Hand-over note after the visit to a supplier of training and light-production cells. They sell to schools, labs and small workshops, and want a table-mounted six-axis articulated robot arm for their catalogue, with a suction and gripper tool and a hand-held teach pendant. They expect to take 300 a year.

What they need:
- 6 kg at the tool flange, tool included. The load's centre may lie 50 mm ahead of the flange or 50 mm to the side.
- Reach of 825 mm from the base axis to the wrist centre.
- At least 120°/s on every axis, and 300° of sweep at the base.
- Repeatability of ±0.1 mm.
- The tool lifts a full 66 mm drinks can (0.4 kg) by its body, and flat packs 150 mm long (0.5 kg) from above.
- No more than 50 kg complete, as two people lift it onto the bench.
- The fixed foot with its plugs fits 300 x 400 mm of bench, cables and hoses apart, and is held by M8 screws.
- Learners stand close by, so no motor wiring may hang outside the arm.
- If power or air fails, the arm stays where it is and keeps hold of its part. If the control fails, something solid must stop the three axes that swing the arm.
- Workshop dust and splashes, IP54.
- After a change of motor or battery, the user finds every axis's zero again without measuring equipment.

What it must fit:
- Tools to ISO 9409-1-31.5-4-M5.
- The customer's cabinet, with 220 V, six servo drives and a 24 V supply.
- Shop air at 6 bar.

On our side: we are a small machine builder. We have no hard moulds or press dies, and one fitter builds each arm by hand with ordinary straight drivers.

# The design

**Where the 6 kg ends up**

The worst case is the arm stretched out level. From the second axis (J2) to the load is about 0.88 m, so the payload gives 6 x 9.81 x 0.88 = 52 N m. The links and drives add an estimated 69, which makes 121 N m. J3 sees about 46 N m by the same sum. J4 and J5 have a lever of 0.138 m and see 8.1 N m, or about 9.4 with the wrist's own weight. A load 50 mm to the side gives J6 2.9 N m. For a push at the flange I take three times the payload's weight, 180 N. J2 then sees 180 x 0.83 + 69 = 218 N m, which only its peak rating covers, so such a push must be brief.

The flange can be 0.91 m from the base axis, where ±0.1 mm is 0.4 arc minutes. A planetary gearhead with 3 arc minutes of play would give 0.8 mm there. All six joints therefore get strain wave reducers. Belts may sit ahead of them, because the reducer divides a belt's error by 50 to 100.

**Splitting 825 mm**

J2 stands 85 mm ahead of J1. The upper arm is 390 long, and the forearm runs 348 with an offset of 42. Together that is 85 + 390 + √(348² + 42²) = 825 mm. With J2 on J1's own axis, the links would have to be 85 mm longer. That adds 5 N m from the payload alone at the joint with the least to spare. J4, J5 and J6 meet in one point, and the flange lies only 88 mm beyond it, which keeps the wrist drives small.

**Motors beside the joints, wires through them**

The plain choice is a motor in line with each reducer. A 750 W motor is 129 mm long behind its face, and the shoulder is only 114 mm across its faces. The motor would stick out and also block the centre, where the wires should go. So J1 to J4 have hollow reducers driven by belts, with bores of 36, 36, 29 and 19 mm.

The J1 motor stands upright in a box at the rear of the base. The J2 and J3 motors share a belly on the far side of the upper arm, so one cover opens both belts. The J4 motor lies in the elbow and J5's lies across the forearm. J6 is in line, since nothing has to pass it.

**Torque and speed, joint by joint**

| Joint | Motor | Total ratio | Motor torque at joint, before losses | Reducer rated / peak | Needed |
|---|---|---|---|---|---|
| J1 | 750 W | 96 | 229 N m | 118 / 304 | acceleration only |
| J2 | 750 W | 120 | 287 | 137 / 333 | 121 |
| J3 | 400 W | 120 | 152 | 67 / 157 | 46 |
| J4 | 100 W | 75 | 24 | 16 / 34 | 9.4 |
| J5 | 100 W | 96 | 31 | 22 / 43 | 9.4 |
| J6 | 50 W | 50 | 8 | 5.4 / 17 | 2.9 |

At 120°/s a joint turns at 20 rpm, so the J2 and J3 motors run at 2,400 rpm. Their rated speed is about 3,000 (750 W / 2.39 N m).

Crossed roller bearings inside the reducers carry the tilting loads. Friction under the screws carries the torque. At J1, ten M5 at about 7 kN each and a friction of 0.15 hold 10.5 kN, against 304 / 0.036 = 8.4 kN at peak.

**Hollow links without hard moulds**

The upper arm is 531 x 160 x 165 mm overall. Milled from solid, it would start as a 38 kg block. Six links and the blue covers are therefore sand cast in A356. The links have walls of mostly 5 to 6 mm and the covers 3.5. Casting asks for 1.2° of draft, rounded cores and 2 mm of stock on most milled faces. An 8 mm deck closes the upper arm over the belly against twist, with a milled window for each motor.

The other pieces follow their shape:
- Motor plates are laser-cut 6061, then bored.
- Reducer pulleys, hub, ring and adapter are turned 6061.
- Panels, harness guide and cable tray are 5052 sheet.
- The two end caps are powder-printed PA12.
- Cable sleeves are turned acetal.
- The tool flange is turned stainless steel, because tools are changed on it.

**When power, air or control fails**

Every motor has a spring-applied brake. The gripper's valve has two coils and stays where it was. The ejector goes on sucking without current. Non-return valves hold pressure and vacuum if the air goes.

At J1 a steel tab meets one steel stop at ±171°. The stop's S355 arm, 24 x 7 mm, springs back from about 4.3 kN (355 MPa x 672 mm³ / 55 mm). The drive's peak torque gives 3.2 kN. A full-speed runaway is expected to bend the arm, which is then renewed. J2 and J3 have steel strikers that run between cast lugs. Rubber buffers stand 1 mm proud on all three.

**Wires that twist instead of rubbing**

The wires run loose, without a sheath, through flared sleeves, and are clamped between the joints. At most they twist 650° a metre. On a 1.7 mm wire that is 0.85 mm x 11.3 rad/m, or 1% of shear at the skin. Power and signals leave by separate 32-pin sockets at the back. Only air tubes, the valves' lead and the cables to cabinet and pendant lie outside. While the supplied tool's tubes are fitted, the controller must hold J4 and J6 to ±120°.

**A tool for cans and packs**

A bought gripper with bent fingers opens to 68.7 mm and closes to 48.7. At 34 N and a friction of 0.4 it holds 27 N, against 4 N for the can. Two 20 mm cups, 100 mm apart, give 22 N against 5 N for a pack.

**Getting a straight driver to every screw**

The base is built first: J1 motor with its belt, then the reducer lowered into the slack loop. The shoulder follows. Its ten screws are reached through seven plugged holes and a hatch. The upper arm is fitted with both drives on the bench and bolted on from the shoulder's open side. The elbow follows, then the forearm with the wrist already in it.

The harness is made on a bench. The leads of J2 to J6 part at connectors under the long cover, so a motor comes out without rewiring. Motor plates slide to tension the belts. Each joint has a pair of notches 4.1 mm wide, which a 4 mm blade enters only at zero or, on J4 and J6, a full turn away from it.

**Check against the brief**

- Payload 6 kg: met on rated torque by estimate. J2 has the least to spare, 121 of 137 N m, so the finished links must be weighed to confirm it.
- Reach 825 mm: met.
- 120°/s: met; the slowest axis is J2 at 138.5°/s.
- Base sweep 300°: met, 341°.
- ±0.1 mm: to be tested.
- Can and flat pack: met by the sums above; grip to be tested.
- 50 kg: the budget is 40 kg, but adding up the pieces gives nearer 44. Met on either figure, to be weighed.
- 300 x 400 mm of bench: met, 220 x 359 with plugs. The mounting plate takes four M8.
- No motor wiring hanging outside the arm: met; it leaves only at the back of the base.
- Holding on loss of power or air: to be tested, above all how long the vacuum lasts without air.
- Solid stops: J1 holds the drive's peak torque by the sum above; a full-speed strike, which should bend its stop, is to be tested. At the drives' peak torque the strikers press the lugs of J2 and J3 with about 110 MPa. A356 bears that in temper T6 (yield about 165 MPa) but not as cast, and the model must still name the temper. Nor are the lugs shown to take a full-speed strike, so the need is missed there. At J2 the 6 kg alone bring ½ x 6 x 2.13² = 14 J, of which the buffer takes at most 0.4 J (60 mm² x 7 MPa x 1 mm) before the steel beside it meets the lug; what the arm's own spring and the lugs do with the rest has to be worked out. Until tested, they rely on the controller's limits and the brakes, which a failed control may not apply. So no arm may be delivered before a full-speed strike with 6 kg has been worked out and tested on both joints; if the cast lugs don't hold, steel stops that bend under the blow, as J1's does, must replace them, at some cost in weight. J4 to J6 have no hard stop.
- IP54: to be tested. Gaskets, lip seals and two membrane vents are there for it.
- Zero without measuring equipment: not met yet. The notches are there, but the forked 4 mm blade for them isn't in the model; it must be drawn, and packed with every arm. At J4 and J6 the user must also see that the tool's tubes hang untwisted, or a zero may be a full turn out.
- Tool flange: met, four M5 on a 31.5 mm circle with a 40 mm spigot.
- Cabinet: 220 V motors and 24 V brakes and valves suit its supplies. Whether its six drives suit the motors' currents and encoders isn't shown, and the buyer must be asked before release.
- Air at 6 bar: met, the valves take 8 and the fittings 10.
- 300 a year, built by hand: none of our own pieces needs a hard mould or press die. The first arm must show that a straight driver reaches every screw, and how long one fitter takes.

One casting risk remains. The 5 mm wall of the upper arm's belly may hold a shrinkage void, so the first castings should be cut open there.

Open points, not yet settled in the model that follows:
- Stops of J2 and J3: it still has the cast lugs, unproved at full speed. This holds up its release.
- Temper of the castings: it says only A356 and must say A356-T6, which the lugs need even at peak torque.
- Forked blade for the zeros: it is not yet drawn or listed among the pieces.

design.py (build123d, millimetres) builds the pieces and their assembly, and ends with product, the parts list, where each made piece names the folder of its shop programs. Its other words: bodies: what moves as one, the first standing still; joins: how the copies of a body hold; joints: a tree, each at 0 in the pose drawn; stops: copies that meet at the end of a range; couples: gears, screws, belts and cables; cables: drawn only; order: each copy with the way it comes from, and how far; show: about six seconds of the product at work; stands: false if it is held, hung or bolted down; mounted: what a wall, door or bench holds; beside: lies by the product; yearly: how many are made in a year; spec: the ratings, loads, sizes and flows of such a product; drives: what moves each axis; tools: tool points with their payload; unit: two parts of one bought reducer or screw; tolerances: datums, sizes and fits that matter, by piece. Part 1 of 5:

FILE: design.py
"""Six-axis table robot, 6 kg and 825 mm, with a suction and gripper tool and its teach pendant."""

from bisect import bisect
from collections import namedtuple
from functools import cache
from itertools import accumulate
from math import acos, asin, atan2, copysign, cos, degrees, hypot, pi, radians, sin, sqrt, tan

from build123d import *


# ---- Axes. From the shoulder on, a link's X runs along it and its Z is the hinge axis, toward the covered side.
J2_HEIGHT, J2_AHEAD = 364, 85
ARM_LENGTH = 390
J4_OFFSET, FOREARM_LENGTH, FLANGE_REACH = 42, 348, 88
J2_POSE, J3_POSE, J5_POSE, J6_POSE = -20, -44, 35, 20
J1_RANGE, J2_RANGE, J3_RANGE = (-170.5, 170.5), (-144.5, 69), (-50, 203.5)
J4_RANGE, J5_RANGE, J6_RANGE = (-180, 180), (-127, 135), (-360, 360)

# ---- Shop sizes
DRAFT, STOCK, CORE_R = 1.2, 2, 3  # of the sand castings; CORE_R rounds their inside corners
LEAD_IN, FIT = 0.5, 0.03  # chamfer of a seat; play that comes off a spigot
PITCH = {3: 0.5, 4: 0.7, 5: 0.8, 6: 1, 8: 1.25, 10: 1.5}
CLEARANCE = {3: 3.4, 4: 4.5, 5: 5.5, 6: 6.6, 8: 9, 10: 11}
HEAD = {3: 5.5, 4: 7, 5: 8.5, 6: 10, 8: 13, 10: 16}  # ISO 4762
KEY = {3: 2.5, 4: 3, 5: 4, 6: 5, 8: 6, 10: 8}
GASKET, GASKET_GAP = 1, 0.8  # free and squeezed
CORD, CORD_GROOVE = 1.5, 1.2  # O-rings of the reducers
NOTCH_W, NOTCH_H = 4.1, 3.5  # zero notches: a 4 mm gauge blade enters both sides of a joint only at its zero, and is forked to bridge the J6 reducer
NOTCH_FLOOR = {"J1": 81.5, "J2": 75.5, "J3": 57.5, "J4": 44, "J5": 26.5, "J6": 28.5}  # the radius from which both notches of a joint have straight flanks

# ---- Drives, all
Hollow = namedtuple("Hollow", "od flange pcd hole body depth out end bore shaft out_d out_pcd screw in_d in_pcd in_screw pin out_pin")
SIZE_32 = Hollow(147, 11, 132, 5.5, 115, 32.5, 25, 39.5, 36, 44, 97, 72, 5, 54, 45, 4, 8, 6)
SIZE_25 = Hollow(115, 9, 102, 4.5, 90, 27.5, 21, 33.5, 29, 35, 76, 57, 4, 42, 35.5, 3, 5, 5)
SIZE_17 = Hollow(84, 7, 74, 3.5, 64, 28.5, 20, 35.5, 19, 24, 54, 40, 3, 32, 25.5, 3, 3, 3)
RING_SCREWS, INPUT_SCREWS = 12, 6
PIN_AT, OUT_PIN_AT = 15, 45  # degrees; one dowel clocks a reducer's flange, one its output
DIAMOND_HEAD = 0.4, 0.7  # half diagonals of a diamond pin's head, in diameters; such pins clock the foot, the hollow reducers' flanges and the outputs of J1 to J5
DIAMOND_PRESS = {3: 0.015, 4: 0.015, 5: 0.015, 6: 0.015, 8: 0.02}  # interference of its shank, which keeps it from turning
OUTPUT_PROUD, REGISTER = 4, 2.5  # an output stands out of its housing, and so far into the next link
Motor = namedtuple("Motor", "frame flange stator brake encoder spigot spigot_h pcd screw shaft shaft_l key socket")
MOTOR_750 = Motor(80, 8, 72, 34, 23, 70, 3, 90, 5, 19, 35, 6, 7)
MOTOR_400 = Motor(60, 7, 66, 29, 22, 50, 3, 70, 4, 14, 30, 5, 7)
MOTOR_100 = Motor(40, 5, 48, 32, 20, 30, 2.5, 46, 3, 8, 25, 3, 5)
MOTOR_50 = Motor(40, 5, 38, 32, 20, 30, 2.5, 46, 3, 8, 25, 3, 5)
Belt = namedtuple("Belt", "pitch width back land groove groove_r tip_r tooth tooth_r root_r rim hub_l set_screw")  # the pulley's groove, then the belt's tooth: depth and both radii
HTD_5M = Belt(5, 15, 1.17, 0.57, 2.16, 1.6, 0.48, 2.06, 1.49, 0.43, 1.5, 7, 5)
HTD_3M = Belt(3, 6, 0.8, 0.38, 1.28, 0.95, 0.3, 1.17, 0.87, 0.26, 1.2, 7.5, 4)
TOOTH_STOCK = 1.5  # on a pulley's turned blank, so that the grooves' bottoms are drilled in full metal
Stage = namedtuple("Stage", "belt wheel pinion teeth width middle")  # width and middle of the reducer's pulley, from its seat
J1_STAGE = Stage(HTD_5M, 48, 40, 85, 17, -42)
J2_STAGE = Stage(HTD_5M, 48, 40, 100, 17, -42)
J3_STAGE = Stage(HTD_5M, 36, 30, 100, 17, -38)
J4_STAGE = Stage(HTD_3M, 45, 30, 76, 10, -34.5)
J5_STAGE = Stage(HTD_3M, 36, 30, 125, 8, -23.5)
Sleeve = namedtuple("Sleeve", "od bore flange flange_t length")
SLEEVE_32, SLEEVE_25, SLEEVE_17 = Sleeve(34, 30, 56, 4, 82), Sleeve(27, 24, 46, 3, 73), Sleeve(17.5, 15, 33, 2, 69)  # each ends beyond its pulley and that pulley's screws
TENSION = 4  # travel of a motor plate
HardStop = namedtuple("HardStop", "unit recess floor lug track thick buffer")  # the recess round the reducer, its floor, the lugs' height on it, the track's depth in it, the striker's thickness
STRIKER_HALF, LUG_ARC, OVERTRAVEL = 27, 18, 0.5  # degrees; a striker with its buffers lies on its reducer's dowel and the two flange screws beside it
LARGE_BUFFER, SMALL_BUFFER, BUFFER_T = (6, 10), (4, 7), 4
BUFFER_PROUD, BUFFER_ROOM, BUFFER_LIP = 1, 1, 1.5  # a buffer stands in a notch, with room to bulge; squeezed by a quarter it is flush, and the steel beside it takes the load
MOTOR_PLAY = 1.5  # round a motor in its milled window
HARNESS_CLIPS, CLIP_LINING, CLIP_WIDTH, CLIP_LEGS = {25: 20, 16: 15.5, 13: 14, 8: 12.5}, 2.3, 14.4, 1.8  # rubber-lined P-clips: bundle, and its distance from the screw


def centres(stage):
    """The distance between a belt's pulleys."""
    r1, r2 = (n * stage.belt.pitch / (2 * pi) for n in (stage.wheel, stage.pinion))
    span = stage.teeth * stage.belt.pitch / 2
    for _ in range(8):
        slant = asin((r1 - r2) / span)
        span = (stage.teeth * stage.belt.pitch - r1 * (pi + 2 * slant) - r2 * (pi - 2 * slant)) / (2 * cos(slant))
    return span


def polar(r, angle, centre=(0, 0)):
    return centre[0] + r * cos(radians(angle)), centre[1] + r * sin(radians(angle))


def circle_of(pcd, count, start=0, centre=(0, 0)):
    return [polar(pcd / 2, start + 360 * k / count, centre) for k in range(count)]


def pairs(*spots):
    """Each spot, and its mirror image across the first axis."""
    return [(a, side * b) for a, b in spots for side in (1, -1)]


# ---- Mounting plate and base (z up from the foot)
PLATE_T, PLATE_X, PLATE_W = 12, (-150, 120), 220
PLATE_BOLTS = pairs((-133, 93), (108, 55))
FOOT, FOOT_T, FOOT_R, FOOT_BOLT = 200, 13, 14, 10
FOOT_BOLTS, FOOT_DOWELS, DOWEL = pairs((-80, 80), (80, 80)), [(91, 50), (-50, -91)], 8
BASE_R, BASE_WALL, J1_SEAT, J1_DECK = 89, 6, 217, 14
BOX_BACK, BOX_HALF, BOX_TOP, BOX_BLEND = -178, 66, 200, 2.5
BOX_BEVEL, BOX_EDGES = (6, 20), (30, 4)  # along both top edges: width and height, and the radii at its foot and top
BOX_STOCK = 6  # on the rear face, which the draft leaves leaning
BOX_RIM, BOX_MOUTH = 14.5, (51.5, 19, 190)  # depth of the rear rim; half width, bottom and top of its opening
FLOOR_HOLE, FLOOR_D, FLOOR_T, FLOOR_SUNK = 140, 164, 3, 6
FLOOR_SCREWS = circle_of(152, 6, 30)
PANEL_T, PANEL_HALF, PANEL_Z = 2, 61.5, (14, 196)
PANEL_SCREWS = [(y, z) for z in (30, 102, 174) for y in (56.5, -56.5)]
J1_MOTOR_X, J1_MOTOR_Z, MOTOR_PLATE_T = -centres(J1_STAGE), 157, 6
J1_HANGERS, HANGER_D, HANGER_SUNK, HANGER_ROOT = pairs((-138, 45), (-89, 45)), 18, 7.5, (26, 188)  # the root's width and underside
J1_TENSION, WIDE_WASHER = 3, (5.3, 15, 2)  # the screws travel with the motor plate; no end mill reaches a slot so deep, so they pass wide holes, on DIN 7349 washers in wider pockets
HANGER_PAD, PAD_CUTTER, VENT_D = 13, 15, 16  # the pads are faced through four holes in the floor, of which two stay as vents
# J1's stop is a steel head on a flat arm. It springs back from 4.3 kN, and the drive's peak torque gives 3.2. A runaway at full speed and load (126 J, 170 with the motor)
# bends the arm at about 8 kN, over 10 to 13 degrees of J1; the stop is then renewed.
J1_STOP_Z, J1_STOP_T, J1_STOP_HEAD = 199, 15, (87.5, 108)  # its seat; the head's height, and its radii from J1
J1_STOP_ARM, J1_STOP_ROOT, J1_STOP_SWING = (24, 7), (-175, -152, -41, 41), 30  # width at the root, and height; half width of the flat that it bends over
J1_STOP_DOWELS, J1_STOP_SCREWS, STOP_DOWEL = pairs((-164, 32)), pairs((-164, 14)), 10
STOP_DOWEL_POSITION = 0.02  # of their holes in base and stop: both dowels take the knock, so both are round
PULL_EYE = 4  # in the J1 motor plate, for the spring balance that tensions the belt
EARTH_IN_BASE, EARTH_ON_PANEL, EARTH_IN_SHOULDER, EARTH_WASHER = (-156, 32), (5, 41), 15, (4.3, 8, 0.5)
EARTH_BLOCK, EARTH_SCREWS, EARTH_WAYS = (14, 40, 9), pairs((0, 16)), [(x, y) for x in (-3.5, 3.5) for y in range(-10, 11, 5)]
SOCKETS, SOCKET_D, SOCKET_FLANGE, SOCKET_SCREWS = [(-30, 45), (-30, 102)], 28, 35, pairs((13.5, 13.5), (-13.5, 13.5))  # power, signal
SOCKET_OUT, SOCKET_IN, PLUG_D, PLUG_END = 18, 12, 34, 58
UNIONS, UNION_D, UNION_IN, UNION_OUT, UNION_LEG, UNION_TURN = [(38, 33), (38, 61)], 12, 16, 11, 16, -60  # the gripper's air
VALVE_GLAND, GLAND_D, GLAND_IN, GLAND_OUT = (38, 90), 12, 8, 22
BATTERY_AT, BATTERY, BATTERY_SCREWS = (6, 98), (30, 54, 16), pairs((0, 32))
BOARD_AT, BOARD, BOARD_LIFT, BOARD_SCREWS = (0, 160), (86, 44, 1.6), 10, pairs((39, 18), (-39, 18))
ENCODER_PLUGS, TRUNK_PLUG, BATTERY_PLUG, VALVE_PLUG = [(x, y) for y in (16, 8) for x in (-22, 0, 22)], (0, -14), (-36, -2), (34, -2)
SCREEN_PAD, SCREEN_HOLE = (31.5, -13), 3  # on the board, for the wire that joins the encoders' screens to the earth block
FAR_WALL = Location(Plane((0, BOX_HALF, FOOT_T), (-1, 0, 0), (0, cos(radians(DRAFT)), sin(radians(DRAFT)))))  # the box's outside; x runs rearward, y up
VALVE_AT, VALVE, VALVE_SCREWS = (132, 105), (50, 56, 22), pairs((0, 32))
EJECTOR_AT, EJECTOR, EJECTOR_SCREWS = (132, 42), (40, 16, 20), [(-10, -12), (10, -12)]
GUIDE_X, GUIDE_TOP, GUIDE_T, GUIDE_R, GUIDE_W, GUIDE_FOOT = (12.5, 78.5), 66, 4, 5, 16, (66, 28)  # the bracket that holds the harness under J1
GUIDE_SCREWS, GUIDE_TIES = pairs((74.5, 8)), (46, 58)

# ---- Shoulder
SEAM, BARREL_R, SHOULDER_HALF, SHOULDER_WALL = 218, 82, 57, 6
SHOULDER_ROWS = [(214.5, -85, 85, 85, 2), (238, -84, 84, 84.5, 2), (262, -66, 82, 79, 2.1), (288, -46, 78, 71, 2.4), (305, -32, 72, 63, 2.7), (315, -20, 64, 54, 3)]  # height, back, front, half width, fullness
NECK_ROWS = [(214, 88), (250, 88), (275, 91), (300, 104)]  # height, front
SCOOP_R, SCOOP_HALF = 100, 56
J1_FLOOR, J2_FACE, OUTPUT_WALL_32, CABLE_HOLE_32 = J1_SEAT + SIZE_32.out, 34, 9, 48
J2_STOP = HardStop(SIZE_32, SIZE_32.od + 4, J2_FACE + REGISTER, 5.5, 5, 15, LARGE_BUFFER)
J2_ZERO_AT, ZERO_PAD = 7, (78, 87, -7, 7)  # on the barrel's front
DRIVER_HOLE, CAP_D, CAP_T, DRIVER_ASIDE = 12, 13.5, 4, 3  # over the J1 output screws; the two behind the barrel stand aside to clear it
CAP_LEVELS, UNDER_THE_BARREL = {0: 424, 1: 418, 3: 314, 4: 309}, 2  # by a screw's place in the ring, from the front; the rearmost three are reached through the hatch
SHOULDER_CLIP, CLIP_POST = (40, 255, 56), (10, 6)  # radius and angle of its post about J2, and its heading; the post and its stud
HATCH_AT, HATCH_SLOPE, HATCH, HATCH_WINDOW, HATCH_T = (-48, 287), 138, (74, 62), (-32, 26, -23, 23), 2
HATCH_SCREWS = pairs((31, 27), (-17, 27))
HATCH_RIB = -56, 15  # front and half width of the rib through which the floor feeds the hatch's pad as it freezes
TAB_X, TAB_Y, TAB_W = (86.5, 101.5), (203, 237), 15
TAB_ROOT, TAB_SCREWS, TAB_PLAY = (78, 88, 268), (244, 259), 0.2  # back, front and top of the root, whose slot takes the knock
TAB_BOSS = [(56, 245), (95, 245), (95, 277), (72, 277), (56, 266)]
ACCESS_D, JOINT_COVER_D, JOINT_COVER_T, JOINT_COVER_SCREWS = 96, 120, 3, circle_of(107, 4, 45)

# ---- Upper arm
ARM_R2, ARM_R3, ARM_WAIST, ARM_BLEND = 80, 61, ((60, 63.5), (350, 54.5)), (70, 110)
ARM_SEAT, ARM_RIM, ARM_WALL, SEAT_RING = 59, 108, 5, 13
ARM_DECK, ARM_ROOT = 8, [(14, 76), (50, 57), (88, 54), (102, 59), (102, 76)]  # the floor runs on over the belly, and the sides thicken at J2, against twist and side load
ARM_SCREW_PAIRS, COVER_SCREW_IN, LUG_D = (77, 145, 234, 313), 4.5, 10
BELLY, BELLY_BACK, BELLY_CORNER, BELLY_RELIEF = ((91, 58.5), (268, 53.5)), -57, 20, 4  # relieved where it passes the stop tab
J2_MOTOR_X, J2_MOTOR_Z = centres(J2_STAGE), 82
J3_MOTOR_X, J3_MOTOR_Z, J3_PLATE_T = ARM_LENGTH - centres(J3_STAGE), 75, 5
J2_POSTS, J3_POSTS, POST_D = pairs((106, 46), (174, 46)), pairs((197, 42), (249, 42)), 10
TRAY_X, TRAY_HALF, TRAY_Z, TRAY_T, TRAY_TIES = (38, 352), 27.5, 120, 2, (58, 280)
TRAY_SIDE, TRAY_BAYS = -32, [(64, 166, 35), (100, 260, 29)]  # where it widens for the connectors
TRAY_WINGS, WING_R, WING_Z = [(108, 160, 35), (190, 242, 29)], 3, 92  # folded down between the belts and the leads of J2 and J3
TRAY_POSTS, LANE, LANE_Z = (pairs((92, 10)), pairs((264, 10))), 4.5, 126
J2_SPLIT, J3_SPLIT, SPLIT_X, SPLIT_GAP = (92, 20.3, 31), (172, 8.2, 16), 240, 0.6  # where the leads part, so that a motor or belt comes out
CONNECTOR, J2_CONNECTOR, ENCODER_CONNECTOR, AIR_UNION = (25, 7, 7.4), (25, 13, 7.4), (25, 7, 7), (7.5, 21)  # each passes the sleeves on its lead
ADHESIVE_PAD = 0.8  # under each socket on the tray
CLIPS, CLIP_Z, CLIP_LIFT, CLIP_REACH, CLIP_BAND = (108, 319), 90, 8, 12, 1.2
COVER_WALL, COVER_LAND = 3.5, 3
ARM_COVER_H, ARM_COVER_BEVEL, ARM_COVER_ROUND = 30, 25, 12  # its raw inside stays 2.5 clear of all that lies on the tray

# ---- Elbow
ELBOW_ROWS = [(-70, -52, 69, 50, 3.5), (-42, -58, 84, 53, 3.3), (-10, -61, 91, 55, 3), (25, -59, 92, 55, 2.8), (48, -47, 92, 54, 2.6), (60, -33, 92, 52, 2.4), (67, -18, 91, 50, 2.2), (70, -3, 87, 44, 2)]  # x, bottom, top, half width, fullness
ELBOW_MOUTH = (-75, -51, 66, 49.5, 3.5)  # the row where the room runs out
ELBOW_BACK, ELBOW_WALL, ELBOW_R, ELBOW_HALF = -67, 5, 65, 57
ELBOW_CAP_ROWS = [(-80, -34, 50, 34, 3), (-78, -43, 59, 42, 3.3), (-73, -49, 66, 47.5, 3.5), (ELBOW_BACK, -52, 70, 50, 3.5)]
ELBOW_CAP_SCREWS, CAP_WALL = [(64, 0), (-47, 6), (36, 44), (36, -44)], 2.5
J3_FACE, OUTPUT_WALL_25 = ARM_SEAT - SIZE_25.out, 7
J3_STOP = HardStop(SIZE_25, SIZE_25.od + 3, J3_FACE + REGISTER, 4.5, 3.5, 12, SMALL_BUFFER)
J3_ZERO_AT, J4_ZERO_AT, ELBOW_CLIP = 75, 270, (34, 135, -90)
COLLAR_D, COLLAR_X, J4_SEAT, J4_DECK = 96, (52, 80.5), 75, 8
J4_HEADING, J4_MOTOR_X, SMALL_PLATE_T = 197, 28, 4
J4_POSTS = [(-22, 14), (22, -37)]
J4_RING_X, HUB_SKIRT, HUB_NECK, HUB_PILOT = (82, 91), (94, 91.5, 110), (80, 122), (56, 132)
HUB_WEB, HUB_ROOM, HUB_SCREWS, HUB_MARKS, HUB_MARK_X = 6, 48, circle_of(69, 6), 8, 103

# ---- Forearm and wrist
FOREARM_BACK, FOREARM_HALF, FOREARM_RIM, FOREARM_WALL = 128, 47, 50, 5
FOREARM_KINK, FOREARM_BLEND, FOREARM_R, FOREARM_CORNER = 268, 300, 39, 4
FOREARM_BOLTS, FOREARM_BACK_WALL, END_PLATE_R = pairs((33.5, 44), (-33.5, 44)), 7, 6
FOREARM_PIN, HUB_PIN = polar(34.5, 30), 4  # through hub, end plate and forearm
FOREARM_CLIP, CHEEK_CLIP_AT, CLIP_BOSS = 146, (263, -33), 12
FORK_GAP, CHEEK, FORK_NOSE = 34, 39, ((236, 49), (277, 20))
FOREARM_COVER_X, FOREARM_COVER_H, FOREARM_COVER_BEVEL, FOREARM_COVER_ROUND = 133, 23, 20, 10
FOREARM_SCREWS = pairs((138, 41), (249, 42.5), (338, 35.5)) + [(FOREARM_LENGTH + FOREARM_R - COVER_SCREW_IN, 0)]
J5_SEAT, J5_BORE, J5_OD, J5_PCD, J5_FACE = 40, 48, 62, 56, 26
J5_OUT_D, J5_FLANGE, J5_BACK = 38, 10, 18.5
J5_PIN, (J5_PIN_AT, *J5_OUT_SCREWS) = 4, circle_of(27, 8, 22.5)
J5_SCREWS, BEARING_CAP_SCREWS, J5_INPUT, J5_INPUT_SCREWS = circle_of(J5_PCD, 10, 18), circle_of(J5_PCD, 6), 22, circle_of(15, 3)
J5_MOTOR_X, J5_MOTOR_Z = FOREARM_LENGTH - centres(J5_STAGE), 43
J5_POSTS = pairs((196, 33), (224, 33))
BEARING, BEARING_Z, BEARING_FLOAT = (30, 42, 7), -41.5, 0.3  # 6806, whose outer ring floats in its cap: the reducer alone places the wrist
BEARING_CAP_T, BEARING_CAP_PLAY = 4, 0.2
TRUNNION_D, TRUNNION_SUNK, TRUNNION_BORE, TRUNNION_PRESS = 42, 6, 24, 0.05  # pressed into the wrist, so that the J6 wires meet nothing that moves against them
WIRE_BORE, WIRE_NECK, WIRE_FLANGE, WIRE_PRESS = 11, 15, (28, 2), 0.08  # of the sleeve in the trunnion
TONGUE_Z, TONGUE_TIE, TONGUE_NOTCH = (-52, -44.5), -48.5, 2  # half of its neck is left as a tongue, notched for the tie that clamps the wires to the wrist
AIR_X, AIR_Y, AIR_H, AIR_HALF, AIR_PORT = (160, 194), 49.5, 17, 16, (176, 7.5)
AIR_SCREWS = [(165, 0), (189, 0)]
WRIST_D, WRIST_X, WRIST_BARREL, WRIST_HALF = 64, (-50, 46), 60, 32.5
WRIST_ROOM, WRIST_ROOM_R, WRIST_CHANNEL = 43, 7, (15, 26.5)
WRIST_CAP_H, WRIST_CAP_SCREWS = 11, [(26.5, 0), (-26.5, 0), (0, 26.5)]
J6_MOTOR_X, J6_PILOT, J6_SEAT, J6_OD, J6_LENGTH, J6_FACE = 43, 51, 52, 63, 21, 75
J6_SCREWS, J6_OUT_D, J6_OUT_THREADS, J6_SPIGOT = circle_of(56, 8, 22.5), 42, circle_of(31.5, 12, 15)[1:-1], 40
J6_OUT_SCREWS = [J6_OUT_THREADS[k] for k in (1, 2, 4, 5, 7, 8)]  # those that clear the tool's threads and pin
FLANGE_SPIGOT, FLANGE_RECESS, FLANGE_PCD, FLANGE_STEP, FLANGE_PIN = 40, 20, 31.5, 3.5, 5  # ISO 9409-1-31.5-4-M5
FLANGE_THREADS = circle_of(FLANGE_PCD, 4, 45)
J6_FLANGE_T, FLANGE_BACK, FLANGE_SUNK = 8, 73.6, 6
J6_CUP, J6_CAM, J6_HUB, J6_SET_SCREWS = J6_SEAT + 6, (28, 6), 18, J6_SEAT + 3  # where the output begins; cam and hub of the wave generator
J6_SPIGOT_H, J6_WEB_BORE = 2, 22  # the adapter's web lies between the spigots of motor and reducer, with an O-ring squeezed against the end of each
J6_O_RINGS = {27: J6_MOTOR_X + MOTOR_50.spigot_h + CORD_GROOVE / 2, 37: J6_SEAT - J6_SPIGOT_H - CORD_GROOVE / 2}  # bore and place
J6_ZERO_AT, PIN_PROUD, PIN_LENGTH = 170, 2.5, 20  # the tool's pin also clocks the flange on its reducer, and enters the tool after the spigot

# ---- Tool (z out of the flange, y toward the suction bar)
BLOCK_X, BLOCK_Y, BLOCK_Z, BLOCK_SLOPE, BLOCK_WEB, BLOCK_PIN = (-56, 30), (-24, 44), (-3, 23), 18, 8, 8
BLOCK_SLOT, SPARE_HOLES = (-22, 13, 20, 9, 3), [(-28, 13), (-16, 13)]  # on the slope: x, distance down, length, width, depth
BRACKET_X, BRACKET_Y, BRACKET_W, BRACKET_T = 10, (6, 76), 20, 8
BRACKET_SCREWS, BAR_SCREWS = [(x, y) for x in (-5.5, 5.5) for y in (11, 20)], [(-5.5, 0), (5.5, 0)]
BAR, BAR_SLOT, CUP_X = (165, 25, 5), (24, 8.5), 50
STEM_TOP, STEM_THREAD, STEM_ROD, STEM_FOOT = 19, -16, -27, -37
GRIPPER_AT, GRIPPER, GRIPPER_SCREWS, GRIPPER_PORTS = (25, 18), (46, 32, 24), pairs((-3, 11)), pairs((15, 7))
RAIL, JAW, JAW_X, JAW_STROKE, JAW_POSE, JAW_SCREWS = (66, 12, 6), (14, 12, 6), 21, 10, 6, [(-3.5, 0), (3.5, 0)]  # the fingers open to 68.7 and close to 48.7
FINGER_W, FINGER_T, FINGER_KNEE, FINGER_BEND, FINGER_TIP, PAD = 8, 4, (27, 19), 28, 21, (1.5, 15)
KNEE_D, KNEE_LAP = 8, 9  # finger and tip are halved into each other, and a screw clamps the tip at its angle

# ---- Air lines
VACUUM_TUBE, AIR_TUBE, AIR_OUT_Y = 8, 4, 59
FITTING_H, COUPLER, FILTER, BRANCH = 16.7, (14, 46), (18, 48), (13, 28)

# ---- Pendant (x right, y up, z out of its face)
PENDANT_AT, PENDANT_YAW, PENDANT_LEAN, PENDANT_ROLL = (22, -176, 112.8), 2, 16, 6.5
PENDANT_R, PENDANT_TOP, PENDANT_FOOT, PENDANT_RIM = 139, 114, (92, -105, -96), 13
PENDANT_T, PENDANT_BACK = 30, 49
SCREEN, SCREEN_Y, DIAL, STOP_BUTTON, FLAP = (152, 91), 25, (0, 96, 32), (63, 95, 30), (-56, 91, 60, 24)
KEY_SIZE, KEY_COLUMN, KEY_TOP, KEY_STEP = (14.5, 12.5), 97, 62, 14.6
KEYPAD_AT, KEYPAD_STEP, PENDANT_GLAND = (-64, -40), 18, -40
STATUS_LAMPS, KEY_LAMP, LAMP_D = [(-102, -28 - 9 * k) for k in range(3)], (-4.5, 4), 2
FLAP_POINT, GRIP_Y, GRIP_PROUD, COLLAR_H = 12, (-76, 68), 2, 3


# ======== Features. Each is called inside a BuildPart, at places whose Z points out of the metal.
FACING = {"X": ((0, 1, 0), (1, 2)), "Y": ((1, 0, 0), (0, 2)), "Z": ((1, 0, 0), (0, 1))}


def on(way, level, spots=((0, 0),)):
    """Places on the face that looks along way ("+Z"); a spot has the two other coordinates in their order."""
    axis, (across, others) = "XYZ".index(way[1]), FACING[way[1]]
    places = []
    for spot in spots:
        origin, normal = [level] * 3, [0, 0, 0]
        origin[others[0]], origin[others[1]] = spot
        normal[axis] = int(way[0] + "1")
        places.append(Location(Plane(origin, across, normal)))
    return places


def turned(profile):
    """A body of revolution about Z from its corners (r, z)."""
    with BuildPart() as part:
        with BuildSketch(Plane.XZ):
            with BuildLine():
                Polyline(*profile, close=True)
            make_face()
        revolve(axis=Axis.Z)
    return part.part


def eased(profile, size=LEAD_IN):
    """The profile, listed counterclockwise, with a chamfer on each outside corner."""
    corners = []
    for a, b, c in zip(profile[-1:] + profile, profile, profile[1:] + profile[:1]):
        come, go = Vector(*b) - Vector(*a), Vector(*c) - Vector(*b)
        if b[0] and come.normalized().cross(go.normalized()).Z > 0.9:
            corners += [(p.X, p.Y) for p in (Vector(*b) - come.normalized() * size, Vector(*b) + go.normalized() * size)]
        else:
            corners.append(b)
    return corners


def sink(places, profile):
    with Locations(*places):
        add(turned(profile), mode=Mode.SUBTRACT)


def drilled(places, d, depth):
    """Holes through a wall of that depth."""
    sink(places, [(0, 0), (d / 2, 0), (d / 2, -depth), (0, -depth)])


def bored(places, d, depth, lead=0, over=0, fit=False, through=False):
    """Round seats with a flat floor, cleared for over above their mouth; fit: to H7."""
    mouth = [(d / 2 + lead, over), (d / 2 + lead, 0), (d / 2, -lead)] if lead else [(d / 2, over)]
    sink(places, list(dict.fromkeys([(0, over), *mouth, (d / 2, -depth), (0, -depth)])))


def tapped(places, m, depth, through=False):
    """Threads; under a blind one the core hole goes three pitches on."""
    core, end = (m - PITCH[m]) / 2, -depth - 3 * PITCH[m]
    sink(places, [(0, 0), (m / 2, 0), (m / 2, -depth)] + ([(0, -depth)] if through else [(core, -depth), (core, end), (0, end - core * tan(radians(20)))]))


def reamed(places, d, depth):
    """Blind pin holes, H7, with a lead-in; the drill goes on under the reamer."""
    core, end = d / 2 - 0.1, -depth - 1.5
    sink(places, [(0, 0), (d / 2 + LEAD_IN, 0), (d / 2, -LEAD_IN), (d / 2, -depth), (core, -depth), (core, end), (0, end - core * tan(radians(20)))])


def pinned(places, d, depth):
    """Pin holes through a wall of that depth, H7."""
    bored(places, d, depth, 0.3, fit=True, through=True)


def countersunk(places, m):
    """Seats for ISO 10642 heads."""
    sink(places, [(0, 1.5), (1.12 * m + 1.5, 1.5), (0, -1.12 * m)])


def backfaced(places, d, depth, hole):
    """A flat for screw heads behind a wall of that depth, reached through its hole."""
    sink(places, [(0, -depth), (d / 2, -depth), (d / 2, -depth - 2 * STOCK), (0, -depth - 2 * STOCK)])


def spotfaced(places, d):
    """Flats on pads that lie deep in a casting."""
    sink(places, [(0, 0), (d / 2, 0), (d / 2, 2 * STOCK), (0, 2 * STOCK)])


def milled(places, outline, depth=0, over=0, through=False):
    """Flats and pockets of that outline, from over above the places to depth below them."""
    for place in places:
        extrude(place * Pos(0, 0, -depth) * outline, depth + over, dir=Plane(place).z_dir, mode=Mode.SUBTRACT)


def zero_notch(way, level, floor, angle, centre=(0, 0), depth=NOTCH_H):
    """In the rim of a joint's face: its flanks run straight outward from the radius floor."""
    length = 12
    axis, middle = on(way, level, [centre, polar(floor + length / 2, angle, centre)])
    x, y, _ = (axis.inverse() * middle).position
    milled([middle], slot(length, NOTCH_W, degrees(atan2(y, x))), depth)


def tip_radius(belt, teeth):
    return teeth * belt.pitch / (2 * pi) - belt.land


def arch(centre, r, start, end, toward):
    """The arc of that circle from start to end whose middle lies on the side toward."""
    across = (end - start).cross(Vector(0, 0, 1)).normalized()
    return Edge.make_three_point_arc(start, centre + across * copysign(r, across.dot(toward)), end)


def land_angle(belt, teeth):
    """From a groove's middle to where its tip radius runs into the outside diameter."""
    tip = tip_radius(belt, teeth)
    bottom, corner = tip - belt.groove + belt.groove_r, tip - belt.tip_r
    return degrees(acos((bottom**2 + corner**2 - (belt.groove_r + belt.tip_r) ** 2) / (2 * bottom * corner)))


def toothed(belt, teeth):
    """A pulley's HTD outline, the first groove on X: each round bottom runs through two tip radii into the outside diameter."""
    tip, angle = tip_radius(belt, teeth), land_angle(belt, teeth)
    bottom, corner, apart = Vector(tip - belt.groove + belt.groove_r), tip - belt.tip_r, belt.groove_r + belt.tip_r
    corners, lands = ([Vector(polar(r, side * angle)) for side in (-1, 1)] for r in (corner, tip))
    flanks = [bottom + (centre - bottom) * (belt.groove_r / apart) for centre in corners]
    edges = [arch(corners[0], belt.tip_r, lands[0], flanks[0], bottom), arch(bottom, belt.groove_r, *flanks, -bottom), arch(corners[1], belt.tip_r, flanks[1], lands[1], bottom),
             arch(Vector(), tip, lands[1], Vector(polar(tip, 360 / teeth - angle)), bottom)]
    return Sketch([Face(Wire([edge.rotate(Axis.Z, 360 * k / teeth) for k in range(teeth) for edge in edges]))])


def grooved(places, belt, teeth, depth):
    """Cuts a pulley's teeth from a blank that is larger than their tips."""
    for place in places:
        prism(disc(2 * (tip_radius(belt, teeth) + 2 * TOOTH_STOCK)) - toothed(belt, teeth), -depth, 0, Mode.SUBTRACT, Plane(place))


def disc(d, *spots):
    with BuildSketch() as sketch:
        with Locations(*spots or [(0, 0)]):
            Circle(d / 2)
    return sketch.sketch


def oblong(x0, x1, y0, y1, r=0):
    with BuildSketch() as sketch:
        with Locations(((x0 + x1) / 2, (y0 + y1) / 2)):
            Rectangle(x1 - x0, y1 - y0)
        if r:
            fillet(sketch.vertices(), r)
    return sketch.sketch


def block(size, r=0):
    return oblong(-size[0] / 2, size[0] / 2, -size[1] / 2, size[1] / 2, r)


def hexagon(flats):
    with BuildSketch() as sketch:
        RegularPolygon(flats / 2, 6, major_radius=False)
    return sketch.sketch


def mirrored(spots):
    return [(x, -y) for x, y in spots]


def shifted(spots, by):
    return [(x + by[0], y + by[1]) for x, y in spots]


def slot(length, width, angle=0):
    with BuildSketch() as sketch:
        SlotCenterToCenter(length, width, angle)
    return sketch.sketch


def shape(corners, r=0):
    with BuildSketch() as sketch:
        with BuildLine():
            Polyline(*corners, close=True)
        face = make_face()
        if r:
            fillet(sketch.vertices(), r)
    return Sketch([f if f.normal_at().Z > 0 else -f for f in sketch.faces()])


def sector(r0, r1, a0, a1, r):
    with BuildSketch() as sketch:
        with BuildLine():
            ThreePointArc(polar(r1, a0), polar(r1, (a0 + a1) / 2), polar(r1, a1))
            Line(polar(r1, a1), polar(r0, a1))
            ThreePointArc(polar(r0, a1), polar(r0, (a0 + a1) / 2), polar(r0, a0))
            Line(polar(r0, a0), polar(r1, a0))
        make_face()
        fillet(sketch.vertices(), r)
    return Sketch([f if f.normal_at().Z > 0 else -f for f in sketch.faces()])


def fold(thick, r, leg):
    """A sheet's bend, seen along it: the flat ends at x = 0, on y = 0, and the leg rises to that height."""
    with BuildSketch() as sketch:
        with Locations((0, r + thick)):
            Circle(r + thick)
            Circle(r, mode=Mode.SUBTRACT)
        add(oblong(0, r + thick, 0, r + thick), mode=Mode.INTERSECT)
        add(oblong(r, r + thick, r + thick, leg))
    return sketch.sketch


def prism(outline, z0, z1, mode=Mode.ADD, at=Plane.XY):
    extrude(at.offset(z0) * outline, z1 - z0, dir=at.z_dir, mode=mode)


def drawn(outline, z0, z1, parting=0, draft=DRAFT):
    """A cast body that has this outline at the parting and draws to both sides of it."""
    with BuildPart() as part:
        for face in outline.faces():
            if z1 > parting:
                extrude(Pos(0, 0, parting) * face, z1 - parting, taper=draft)
            if z0 < parting:
                extrude(-(Pos(0, 0, parting) * face), parting - z0, taper=draft)
    return part.part


def rounded(body, ends=(0, -1)):
    """A core with the edges of its lowest and highest face rounded."""
    with BuildPart() as part:
        add(body)
        fillet([edge for end in ends for edge in part.faces().sort_by(Axis.Z)[end].edges()], CORE_R)
    return part.part


def drum(d, z0, z1, centre=(0, 0)):
    return rounded(Solid.make_cylinder(d / 2, z1 - z0, Plane((*centre, z0))))


# ======== Lofted skins
def section(x, y0, y1, half, fullness):
    """The outline across X; fullness 2 is an ellipse, 4 nearly square. Both halves lean in from Z = 0 by the draft."""
    middle, wide, lean = (y0 + y1) / 2, (y1 - y0) / 2, 1.5 * tan(radians(DRAFT)) * half
    turns = [k * pi / 400 for k in range(401)]
    rise = [abs(sin(t)) ** (2 / fullness) if 0 < k < 400 else 0 for k, t in enumerate(turns)]
    edges = []
    for high in (half, -half):
        fine = [Vector(x, middle + (wide - lean * r) * copysign(abs(cos(t)) ** (2 / fullness), cos(t)), high * r) for t, r in zip(turns, rise)]
        run = [0, *accumulate((b - a).length for a, b in zip(fine, fine[1:]))]
        spots = [(bisect(run, run[-1] * k / 12) - 1, run[-1] * k / 12) for k in range(1, 12)]
        points = [fine[0], *(fine[i] + (fine[i + 1] - fine[i]) * ((s - run[i]) / (run[i + 1] - run[i])) for i, s in spots), fine[-1]]
        ways = [Vector(0, -lean, way * high).normalized() * (run[-1] / 12) for way in (1, -1)]
        edges.append(Edge.make_spline(points, ways, parameters=list(range(13)), scale=False))
    return Wire(edges)


def evened(rows, count=16):
    """Rows at even steps, on curves that pass through the given ones without overshoot."""
    steps = [hypot(b[0] - a[0], max(abs(v - u) for u, v in zip(a[1:4], b[1:4]))) for a, b in zip(rows, rows[1:])]
    rates = [[(v - u) / h for u, v in zip(a, b)] for a, b, h in zip(rows, rows[1:], steps)]
    slopes = [rates[0], *([2 * p * q / (p + q) if p * q > 0 else 0 for p, q in zip(a, b)] for a, b in zip(rates, rates[1:])), rates[-1]]
    out = []
    for i in range(count):
        s, k = i * sum(steps) / (count - 1), 0
        while k < len(steps) - 1 and s > steps[k]:
            s, k = s - steps[k], k + 1
        t, h = s / steps[k], steps[k]
        out.append([(1 + 2 * t) * (1 - t) ** 2 * a + t * (1 - t) ** 2 * h * p + t * t * (3 - 2 * t) * b + t * t * (t - 1) * h * q for a, b, p, q in zip(rows[k], rows[k + 1], slopes[k], slopes[k + 1])])
    return out


def inside(rows, wall):
    """The rows of the room behind a wall."""
    out = []
    for k, (x, y0, y1, half, fullness) in enumerate(rows):
        a, b = rows[max(k - 1, 0)], rows[min(k + 1, len(rows) - 1)]
        thick = [wall * hypot(1, (b[i] - a[i]) / (b[0] - a[0])) for i in (1, 2, 3)]
        out.append((x, y0 + thick[0], y1 - thick[1], half - thick[2], fullness))
    return out


def skin(rows, at=Plane.XY):
    return Solid.make_loft([at * section(*row) for row in evened(rows)])


UPRIGHT = Plane((0, 0, 0), (0, 1, 0), (0, 0, -1))  # lofts along Y, with X across
ALONG_X = Plane.YZ


def output_seat(way, level, centre, unit, sleeve, wall, hole, screws=None):
    """Where a link sits on a hollow reducer's output: register, room for the cable sleeve's flange, the ring of screws and the dowel."""
    out = int(way[0] + "1")
    bored(on(way, level + out * REGISTER, [centre]), unit.out_d, REGISTER, LEAD_IN, fit=True)
    bored(on(way, level, [centre]), sleeve.flange + 0.2, sleeve.flange_t + 0.1, LEAD_IN)
    bored(on(way, level, [centre]), hole, wall + STOCK + 1, through=True)
    drilled(on(way, level, screws or circle_of(unit.out_pcd, RING_SCREWS, 0, centre)), CLEARANCE[unit.screw], wall + STOCK + 1)
    pinned(on(way, level, [polar(unit.out_pcd / 2, -OUT_PIN_AT, centre)]), unit.out_pin, wall + STOCK + 1)


def striker_run(first, last):
    """The arc that a striker sweeps while its first screw goes from one angle to the other."""
    return first - PIN_AT - STRIKER_HALF - OVERTRAVEL, last - PIN_AT + STRIKER_HALF + OVERTRAVEL


def stop_lugs(stop, run, centre):
    """Cast on the floor of the recess, with two degrees of stock toward the striker."""
    half = LUG_ARC / 2 + 1
    lug = drawn(sector(stop.unit.body / 2, stop.recess / 2 + 1, -half, half, 2), stop.floor, stop.floor + stop.lug + STOCK, stop.floor)
    for middle in (run[0] + 2 - half, run[1] - 2 + half):
        add(Pos(*centre) * Rot(0, 0, middle) * lug)


def stop_recess(stop, run, centre, level):
    """The room for a reducer's flange, and the striker's track from lug to lug."""
    top = on("+Z", stop.floor + stop.lug, [centre])
    bored(on("+Z", level, [centre]), stop.recess, level - stop.floor - stop.lug, LEAD_IN)
    bored(top, stop.unit.body + 3, stop.lug)
    milled(top, sector(stop.unit.body / 2 - 3.5, stop.recess / 2 - 0.3, *run, 3.1), stop.lug + stop.track)


def reducer_seat(way, level, centre, unit, deck):
    """The bore, O-ring groove, threads and dowel hole for a hollow reducer's flange."""
    out = int(way[0] + "1")
    bored(on(way, level, [centre]), unit.body + 4, CORD_GROOVE)
    bored(on(way, level - out * CORD_GROOVE, [centre]), unit.body, deck, 0.3, fit=True, through=True)
    tapped(on(way, level, circle_of(unit.pcd, RING_SCREWS, 0, centre)), unit.screw, deck + 0.5, through=True)
    pinned(on(way, level, [polar(unit.pcd / 2, out * PIN_AT, centre)]), unit.pin, deck + 0.5)


# ======== Base
J1_STOPS = [(side, Rot(0, 0, end + side * OVERTRAVEL)) for side, end in zip((-1, 1), J1_RANGE)]  # the stop tab's turn where it meets each buffer
VALVE_THREADS = shifted(VALVE_SCREWS, VALVE_AT) + shifted(EJECTOR_SCREWS, EJECTOR_AT)


def symmetric(corners):
    """A closed outline from the corners of its +y half, listed from right to left."""
    return corners + mirrored(corners)[::-1]


def bevelled_box(half, low, top, lean=0):
    """Corners of the box's section: its sides lean in by so many degrees, and more steeply from the foot of the bevel."""
    (wide, high), slope = BOX_BEVEL, tan(radians(lean))
    knee = BOX_TOP - high
    side = [(half, low), (half - (knee - low) * slope, knee), (half - (top - low) * slope - wide * (top - knee) / high, top)]
    return side + [(-y, z) for y, z in side[::-1]]


def stop_seat(back, grow=0):
    """The flat under J1's stop, and the pad of stock that is cast for it."""
    _, front, _, half = J1_STOP_ROOT
    corners = [(1 - J1_STOP_HEAD[0], J1_STOP_SWING), (front + 4, J1_STOP_SWING), (front + 4, half + 2), (back, half + 2)]
    return shape(symmetric([(x + grow, y + grow) for x, y in corners]), 6.1)


def base_outside():
    with BuildPart() as part:
        with BuildSketch(ALONG_X) as box:
            add(shape(bevelled_box(BOX_HALF, FOOT_T, BOX_TOP, DRAFT)))
            for corners, r in zip(box.vertices().group_by(Axis.Y)[1:], BOX_EDGES):
                fillet([v for v in box.vertices() if abs(v.Y - corners[0].Y) < 0.01], r)
        extrude(amount=BOX_BACK - 10)
        add(drawn(oblong(BOX_BACK - BOX_STOCK, 50, -100, 100), FOOT_T, J1_SEAT, FOOT_T), mode=Mode.INTERSECT)
        add(drawn(disc(2 * BASE_R), FOOT_T, J1_SEAT + STOCK, FOOT_T))
        fillet([e for e in part.edges(Select.NEW) if e.center().Z > FOOT_T + 1 and e.center().Z < BOX_TOP + 1], BOX_BLEND)
        add(drawn(oblong(-FOOT / 2, FOOT / 2, -FOOT / 2, FOOT / 2, FOOT_R), -STOCK, FOOT_T, FOOT_T))
        add(drawn(stop_seat(BOX_BACK, -0.5), BOX_TOP, J1_STOP_Z + STOCK, BOX_TOP))
    return part.part


def base_room():
    (half, low, high), plate = BOX_MOUTH, J1_MOTOR_Z + MOTOR_PLATE_T
    with BuildPart() as room:
        add(rounded(drawn(oblong(BOX_BACK + BOX_RIM - 3, 0, BASE_WALL - BOX_HALF, BOX_HALF - BASE_WALL, 7.5), low, BOX_TOP - BASE_WALL + 0.5, low), [-1]))
        prism(shape(bevelled_box(BOX_HALF - BASE_WALL + 0.5, FOOT_T, BOX_TOP, DRAFT)), BOX_BACK, 1, Mode.INTERSECT, ALONG_X)
        prism(oblong(BOX_BACK, J1_STOP_ROOT[1], -BOX_HALF, BOX_HALF), high, BOX_TOP, Mode.SUBTRACT)  # a thick roof for the stop's dowels
        add(rounded(drawn(disc(2 * (BASE_R - BASE_WALL)), FOOT_T, J1_SEAT - J1_DECK, FOOT_T)))
        for x, y in J1_HANGERS:
            prism(Pos(x, y + copysign(14, y)) * slot(24, HANGER_D, 90), plate + STOCK, BOX_TOP, Mode.SUBTRACT)
            prism(Pos(x, y + copysign(14, y)) * slot(24, HANGER_ROOT[0], 90), HANGER_ROOT[1], BOX_TOP, Mode.SUBTRACT)
        prism(disc(HANGER_PAD, *J1_HANGERS), plate - STOCK, plate + STOCK, Mode.SUBTRACT)
        prism(oblong(-half, half, low, high, 4), BOX_BACK - 8, BOX_BACK + BOX_RIM + 6, at=ALONG_X)
        prism(disc(FLOOR_HOLE), -STOCK, FOOT_T)
        prism(disc(SIZE_32.body - 2 * STOCK), J1_SEAT - J1_DECK, J1_SEAT + STOCK)
    return room.part

def make_base():
    with BuildPart() as part:
        add(base_outside())
        add(base_room(), mode=Mode.SUBTRACT)
        milled(on("-Z", 0), oblong(-FOOT / 2 - 6, FOOT / 2 + 6, -FOOT / 2 - 6, FOOT / 2 + 6, 10), over=STOCK + 1)
        bored(on("-Z", 0), FLOOR_D + 1, FLOOR_SUNK, LEAD_IN)
        tapped(on("-Z", FLOOR_SUNK, FLOOR_SCREWS), 4, FOOT_T - FLOOR_SUNK, through=True)
        drilled(on("-Z", FLOOR_SUNK, GUIDE_SCREWS), CLEARANCE[4], FOOT_T - FLOOR_SUNK)
        countersunk(on("-Z", FLOOR_SUNK, GUIDE_SCREWS), 4)
        drilled(on("-Z", 0, FOOT_BOLTS), CLEARANCE[FOOT_BOLT], FOOT_T)
        bored(on("-Z", 0, FOOT_DOWELS), DOWEL, FOOT_T, LEAD_IN, fit=True, through=True)
        milled(on("+Z", J1_SEAT), disc(2 * BASE_R + 10), over=BOX_STOCK + 1)
        reducer_seat("+Z", J1_SEAT, (0, 0), SIZE_32, J1_DECK)
        zero_notch("+Z", J1_SEAT, NOTCH_FLOOR["J1"], 90)
        milled(on("+Z", J1_STOP_Z), stop_seat(BOX_BACK - BOX_STOCK - 8), over=STOCK + 1)
        pinned(on("+Z", J1_STOP_Z, J1_STOP_DOWELS), STOP_DOWEL, J1_STOP_Z - BOX_MOUTH[2])
        tapped(on("+Z", J1_STOP_Z, J1_STOP_SCREWS), 6, J1_STOP_Z - BOX_MOUTH[2], through=True)
        milled(on("+Z", BOX_TOP, J1_HANGERS), slot(J1_TENSION, WIDE_WASHER[1] + 0.5), HANGER_SUNK, over=1)
        drilled(on("+Z", BOX_TOP - HANGER_SUNK, J1_HANGERS), 5 + J1_TENSION, BOX_TOP - HANGER_SUNK - J1_MOTOR_Z - MOTOR_PLATE_T + STOCK)
        drilled(on("-Z", FOOT_T, J1_HANGERS[:2]), VENT_D, BASE_WALL)
        drilled(on("-Z", 0, J1_HANGERS[2:]), VENT_D, FOOT_T + BASE_WALL)
        spotfaced(on("-Z", J1_MOTOR_Z + MOTOR_PLATE_T, J1_HANGERS), PAD_CUTTER)
        tapped(on("-Z", FOOT_T, [EARTH_IN_BASE]), 4, BASE_WALL, through=True)
        milled(on("-X", BOX_BACK), oblong(-BOX_HALF - 8, BOX_HALF + 8, -BOX_TOP - 8, 5, 10), over=BOX_STOCK + 1)
        tapped(on("-X", BOX_BACK, PANEL_SCREWS), 4, 8)
        tapped([FAR_WALL * Pos(*spot) for spot in VALVE_THREADS], 3, BASE_WALL + 0.5, through=True)
    return part.part


# ======== Shoulder
J2 = (J2_AHEAD, J2_HEIGHT)
J2_RUN = striker_run(90 + J2_RANGE[0], 90 + J2_RANGE[1])
SHOULDER_EARTH = polar(SIZE_32.out_pcd / 2, EARTH_IN_SHOULDER, J2)
HATCH_PLACE = Pos(*HATCH_AT) * Rot(0, 0, HATCH_SLOPE) * Location(Plane.YZ)
J1_RING = [(min(k, RING_SCREWS - k), spot) for k, spot in enumerate(circle_of(SIZE_32.out_pcd, RING_SCREWS))]
J1_OUT_SCREWS = [spot for k, spot in J1_RING if k != UNDER_THE_BARREL]
DRIVER_CAPS = [on("+Y", CAP_LEVELS[k], [(x - DRIVER_ASIDE * (abs(x) < 1), z)])[0] for k, (x, z) in J1_RING if k in CAP_LEVELS]
CAP_WEBS = on("+Y", CAP_LEVELS[0], pairs(polar(SIZE_32.out_pcd / 2, 180 / RING_SCREWS)))  # join the three bosses in the barrel, so that the J2 wall feeds them all


def neck(wall=0):
    """The shoulder's upright front, which runs into the barrel."""
    outlines = []
    for height, front in NECK_ROWS:
        half, nose = SCOOP_HALF - wall, front - wall
        corner, lean = nose - (NECK_ROWS[0][1] - sqrt(NECK_ROWS[0][1] ** 2 - SCOOP_HALF**2)), 2
        sides = [Edge.make_three_point_arc((nose, height, 0), (nose - 0.26 * (nose - corner) - 0.6, height, side * half / 2), (corner, height, side * half)) for side in (1, -1)]
        back = Wire.make_polygon([(corner, height, half), (0, height, half), (-lean, height, 0), (0, height, -half), (corner, height, -half)], close=False)
        outlines.append(Wire(sides + list(back.edges())))
    return Solid.make_loft(outlines)


def shoulder_outside():
    with BuildPart() as part:
        add(skin(SHOULDER_ROWS, UPRIGHT))
        add(neck())
        add(drawn(oblong(-130, 130, SEAM - STOCK - 1.4, SHOULDER_ROWS[-1][0] - 0.5), -100, 100), mode=Mode.INTERSECT)
        for side in (1, -1):
            add(Pos(*J2, side * (SCOOP_HALF + 20)) * Rot(90 - side * 90, 0, 0) * Solid.make_cone(SCOOP_R, SCOOP_R + 4, 40, Plane.XY.offset(-20)), mode=Mode.SUBTRACT)
        add(drawn(disc(2 * BARREL_R, J2), -SHOULDER_HALF - STOCK, SHOULDER_HALF + STOCK))
        add(drawn(Pos(*J2) * Rot(0, 0, J2_ZERO_AT) * oblong(*ZERO_PAD, 2), 0, SHOULDER_HALF + STOCK))
        add(drawn(Pos(*HATCH_AT) * Rot(0, 0, HATCH_SLOPE) * oblong(-14, STOCK + 0.5, -HATCH[0] / 2 - 1, HATCH[0] / 2 + 1, 2), -HATCH[1] / 2 - 1, HATCH[1] / 2 + 1))
        add(drawn(disc(J2_STOP.recess - 2 * STOCK, J2), J2_STOP.floor + STOCK, SHOULDER_HALF + STOCK, SHOULDER_HALF + STOCK), mode=Mode.SUBTRACT)
        stop_lugs(J2_STOP, J2_RUN, J2)
    return part.part


def shoulder_room():
    floor, wall, roof = J1_FLOOR + OUTPUT_WALL_32 + STOCK, SHOULDER_WALL, J2_STOP.floor - J2_STOP.track - SHOULDER_WALL
    with BuildPart() as room:
        add(skin(inside(SHOULDER_ROWS, wall), UPRIGHT))
        add(neck(wall + 0.5))
        prism(oblong(-100, 120, floor, SHOULDER_ROWS[-1][0] - wall), -100, 100, Mode.INTERSECT)
        for side in (1, -1):
            prism(disc(2 * (SCOOP_R + wall), J2), *sorted((side * (SCOOP_HALF - wall), side * 100)), Mode.SUBTRACT)
        add(drum(2 * (BARREL_R - wall), wall - SCOOP_HALF, roof, J2))
        prism(disc(2 * BARREL_R, J2), roof, 100, Mode.SUBTRACT)
        prism(oblong(25.5, 60, 295, 335, CORE_R), -roof + 1, roof - 1)  # the way down to the foremost output screws
        for cap in DRIVER_CAPS + CAP_WEBS:
            prism(disc(DRIVER_HOLE + 7), -CAP_T - 1, 14, Mode.SUBTRACT, Plane(cap))
        prism(oblong(-BASE_R, HATCH_RIB[0], J1_FLOOR, HATCH_AT[1]), -HATCH_RIB[1], HATCH_RIB[1], Mode.SUBTRACT)
        prism(shape(TAB_BOSS, CORE_R), -TAB_W + 2, TAB_W - 2, Mode.SUBTRACT)
        prism(disc(SIZE_32.out_d + 4, J2), J2_FACE - OUTPUT_WALL_32 - STOCK, J2_FACE, Mode.SUBTRACT)
        prism(disc(ACCESS_D, J2), -SHOULDER_HALF - STOCK, wall - SCOOP_HALF)
        prism(disc(CABLE_HOLE_32 - 2 * STOCK, J2), 0, J2_FACE + REGISTER + STOCK)
        add(Rot(-90, 0, 0) * turned([(0, SEAM - 4), (SIZE_32.od / 2, SEAM - 4), (SIZE_32.od / 2, J1_FLOOR - 9), (SIZE_32.body / 2 + 1, J1_FLOOR - 9), (SIZE_32.body / 2 + 1, J1_FLOOR - REGISTER - STOCK),
                                     (CABLE_HOLE_32 / 2 - STOCK, J1_FLOOR - REGISTER - STOCK), (CABLE_HOLE_32 / 2 - STOCK, floor + 1), (0, floor + 1)]))
    return room.part


def make_shoulder():
    tab, (back, front, top) = (TAB_W + TAB_PLAY) / 2, TAB_ROOT
    with BuildPart() as part:
        add(shoulder_outside())
        add(shoulder_room(), mode=Mode.SUBTRACT)
        milled(on("-Y", SEAM), disc(200), over=5)
        bored(on("-Y", SEAM), SIZE_32.od + 4, J1_FLOOR - 7 - SEAM, LEAD_IN)
        bored(on("-Y", J1_FLOOR - 7), SIZE_32.body + 6, 7 - REGISTER)
        output_seat("-Y", J1_FLOOR, (0, 0), SIZE_32, SLEEVE_32, OUTPUT_WALL_32, CABLE_HOLE_32, J1_OUT_SCREWS)
        zero_notch("-Y", SEAM, NOTCH_FLOOR["J1"], -90)
        drilled([cap * Pos(0, 0, 13) for cap in DRIVER_CAPS], DRIVER_HOLE, 13 + CAP_T + 8)
        backfaced(on("-Y", J1_FLOOR), SIZE_32.out_pcd + 11, OUTPUT_WALL_32, CABLE_HOLE_32)
        for way, level in (("+Z", SHOULDER_HALF), ("-Z", -SHOULDER_HALF)):
            milled(on(way, level, [J2]), disc(2 * ZERO_PAD[1] + 6), over=STOCK + 1)
        stop_recess(J2_STOP, J2_RUN, J2, SHOULDER_HALF)
        zero_notch("+Z", SHOULDER_HALF, NOTCH_FLOOR["J2"], J2_ZERO_AT, J2)
        output_seat("+Z", J2_FACE, J2, SIZE_32, SLEEVE_32, OUTPUT_WALL_32, CABLE_HOLE_32)
        tapped(on("+Z", J2_FACE, [SHOULDER_EARTH]), 4, OUTPUT_WALL_32 + STOCK, through=True)
        tapped(on("+Z", J2_FACE, [polar(*SHOULDER_CLIP[:2], J2)]), 5, OUTPUT_WALL_32 + STOCK, through=True)
        milled(on("-Z", J2_FACE - OUTPUT_WALL_32, [J2]), disc(2 * SHOULDER_CLIP[0] + 11), over=STOCK + 1)
        tapped(on("-Z", -SHOULDER_HALF, shifted(JOINT_COVER_SCREWS, J2)), 4, 7.5, through=True)
        milled(on("+X", back), oblong(SEAM - 9, top + 3.5, -tab, tab, 3.1), over=front - back + 4)
        tapped(on("+X", back, [(y, 0) for y in TAB_SCREWS]), 6, 14)
        milled([HATCH_PLACE], oblong(-HATCH[0] / 2 - 5, HATCH[0] / 2 + 5, -HATCH[1] / 2 - 5, HATCH[1] / 2 + 5, 8), over=STOCK + 2)
        milled([HATCH_PLACE], oblong(*HATCH_WINDOW, 6.1), 14, through=True)
        tapped([HATCH_PLACE * Pos(*spot) for spot in HATCH_SCREWS], 3, 14, through=True)
    return part.part


# ======== Upper arm
J3 = (ARM_LENGTH, 0)


def arm_waist(x):
    (x0, y0), (x1, y1) = ARM_WAIST
    return y0 + (y1 - y0) * (x - x0) / (x1 - x0)


ARM_SCREWS = [(COVER_SCREW_IN - ARM_R2, 0), (ARM_LENGTH + ARM_R3 - COVER_SCREW_IN, 0)]
ARM_SCREWS += pairs((0, ARM_R2 - COVER_SCREW_IN), *((x, arm_waist(x) - COVER_SCREW_IN) for x in ARM_SCREW_PAIRS), (ARM_LENGTH, ARM_R3 - COVER_SCREW_IN))

ARM_TAPER = degrees(atan2(ARM_WAIST[0][1] - ARM_WAIST[1][1], ARM_WAIST[1][0] - ARM_WAIST[0][0]))
CLIP_PLACES = [Pos(x, arm_waist(x), ARM_RIM + STOCK) * Rot(0, 0, -ARM_TAPER) * Rot(-90 - DRAFT, 0, 0) * Pos(0, ARM_RIM + STOCK - CLIP_Z) for x in CLIPS]


def arm_outline(inset=0):
    with BuildSketch() as sketch:
        Circle(ARM_R2 - inset)
        with Locations(J3):
            Circle(ARM_R3 - inset)
        add(shape([(x, side * (arm_waist(x) - inset)) for x, side in ((0, -1), (ARM_LENGTH, -1), (ARM_LENGTH, 1), (0, 1))]))
        for near, blend in zip((0, ARM_LENGTH), ARM_BLEND):
            fillet([v for v in sketch.vertices() if 5 < abs(v.X - near) < ARM_R2 and 0 < v.X < ARM_LENGTH and abs(v.Y) > 5], blend + inset)
    return sketch.sketch


def belly(wall=0):
    """The room for both motors, on the arm's far side."""
    ((x0, y0), (x1, y1)), top = BELLY, ARM_SEAT + SEAT_RING - ARM_DECK
    with BuildPart() as part:
        add(drawn(shape([(x0 + wall, wall - y0 + BELLY_RELIEF), (x1 - wall, wall - y1), (x1 - wall, y1 - wall), (x0 + wall, y0 - wall)], BELLY_CORNER - wall), BELLY_BACK + wall, top, top))
        fillet(part.faces().sort_by(Axis.Z)[0].edges(), BELLY_CORNER - 4 - wall)
    return part.part


ARM_MOTORS = ((MOTOR_750, J2_MOTOR_X, J2_MOTOR_Z, J2_POSTS), (MOTOR_400, J3_MOTOR_X, J3_MOTOR_Z, J3_POSTS))


def motor_window(motor, stock=0):
    """In the deck, with a bay for the motor's plugs."""
    half = motor.frame / 2 + MOTOR_PLAY - stock
    with BuildSketch() as sketch:
        add(block((2 * half + TENSION, 2 * half), 6.1))
        add(oblong(stock - 16, 16 - stock, 0, half + motor.socket, 6.1))
    return sketch.sketch


def arm_outside():
    with BuildPart() as part:
        add(drawn(arm_outline(), ARM_SEAT + 1, ARM_RIM + STOCK, ARM_RIM + STOCK))
        add(belly())
        for centre, unit in (((0, 0), SIZE_32), (J3, SIZE_25)):
            add(drawn(disc(unit.od + 2, centre), ARM_SEAT - STOCK, ARM_SEAT + 2, ARM_SEAT + 2))
    return part.part


def arm_room():
    floor = ARM_SEAT + SEAT_RING
    with BuildPart() as room:
        add(rounded(drawn(arm_outline(ARM_WALL), floor, ARM_RIM + STOCK, ARM_RIM + STOCK), [0]))
        for cheek in (ARM_ROOT, mirrored(ARM_ROOT)):
            prism(shape(cheek, CORE_R), floor, ARM_RIM + STOCK, Mode.SUBTRACT)
        prism(disc(LUG_D, *ARM_SCREWS), floor, ARM_RIM + STOCK, Mode.SUBTRACT)
        add(rounded(belly(ARM_WALL), [-1]))
        for motor, along, top, posts in ARM_MOTORS:
            prism(Pos(along, 0) * motor_window(motor, STOCK), floor - ARM_DECK - CORE_R, floor + 1)
            for x, y in posts:
                prism(Pos(x, y + copysign(10, y)) * slot(20, POST_D + 1, 90), floor, top + STOCK, Mode.SUBTRACT)
        for centre, unit in (((0, 0), SIZE_32), (J3, SIZE_25)):
            prism(disc(unit.body - 2 * STOCK, centre), ARM_SEAT - STOCK, floor)
    return room.part
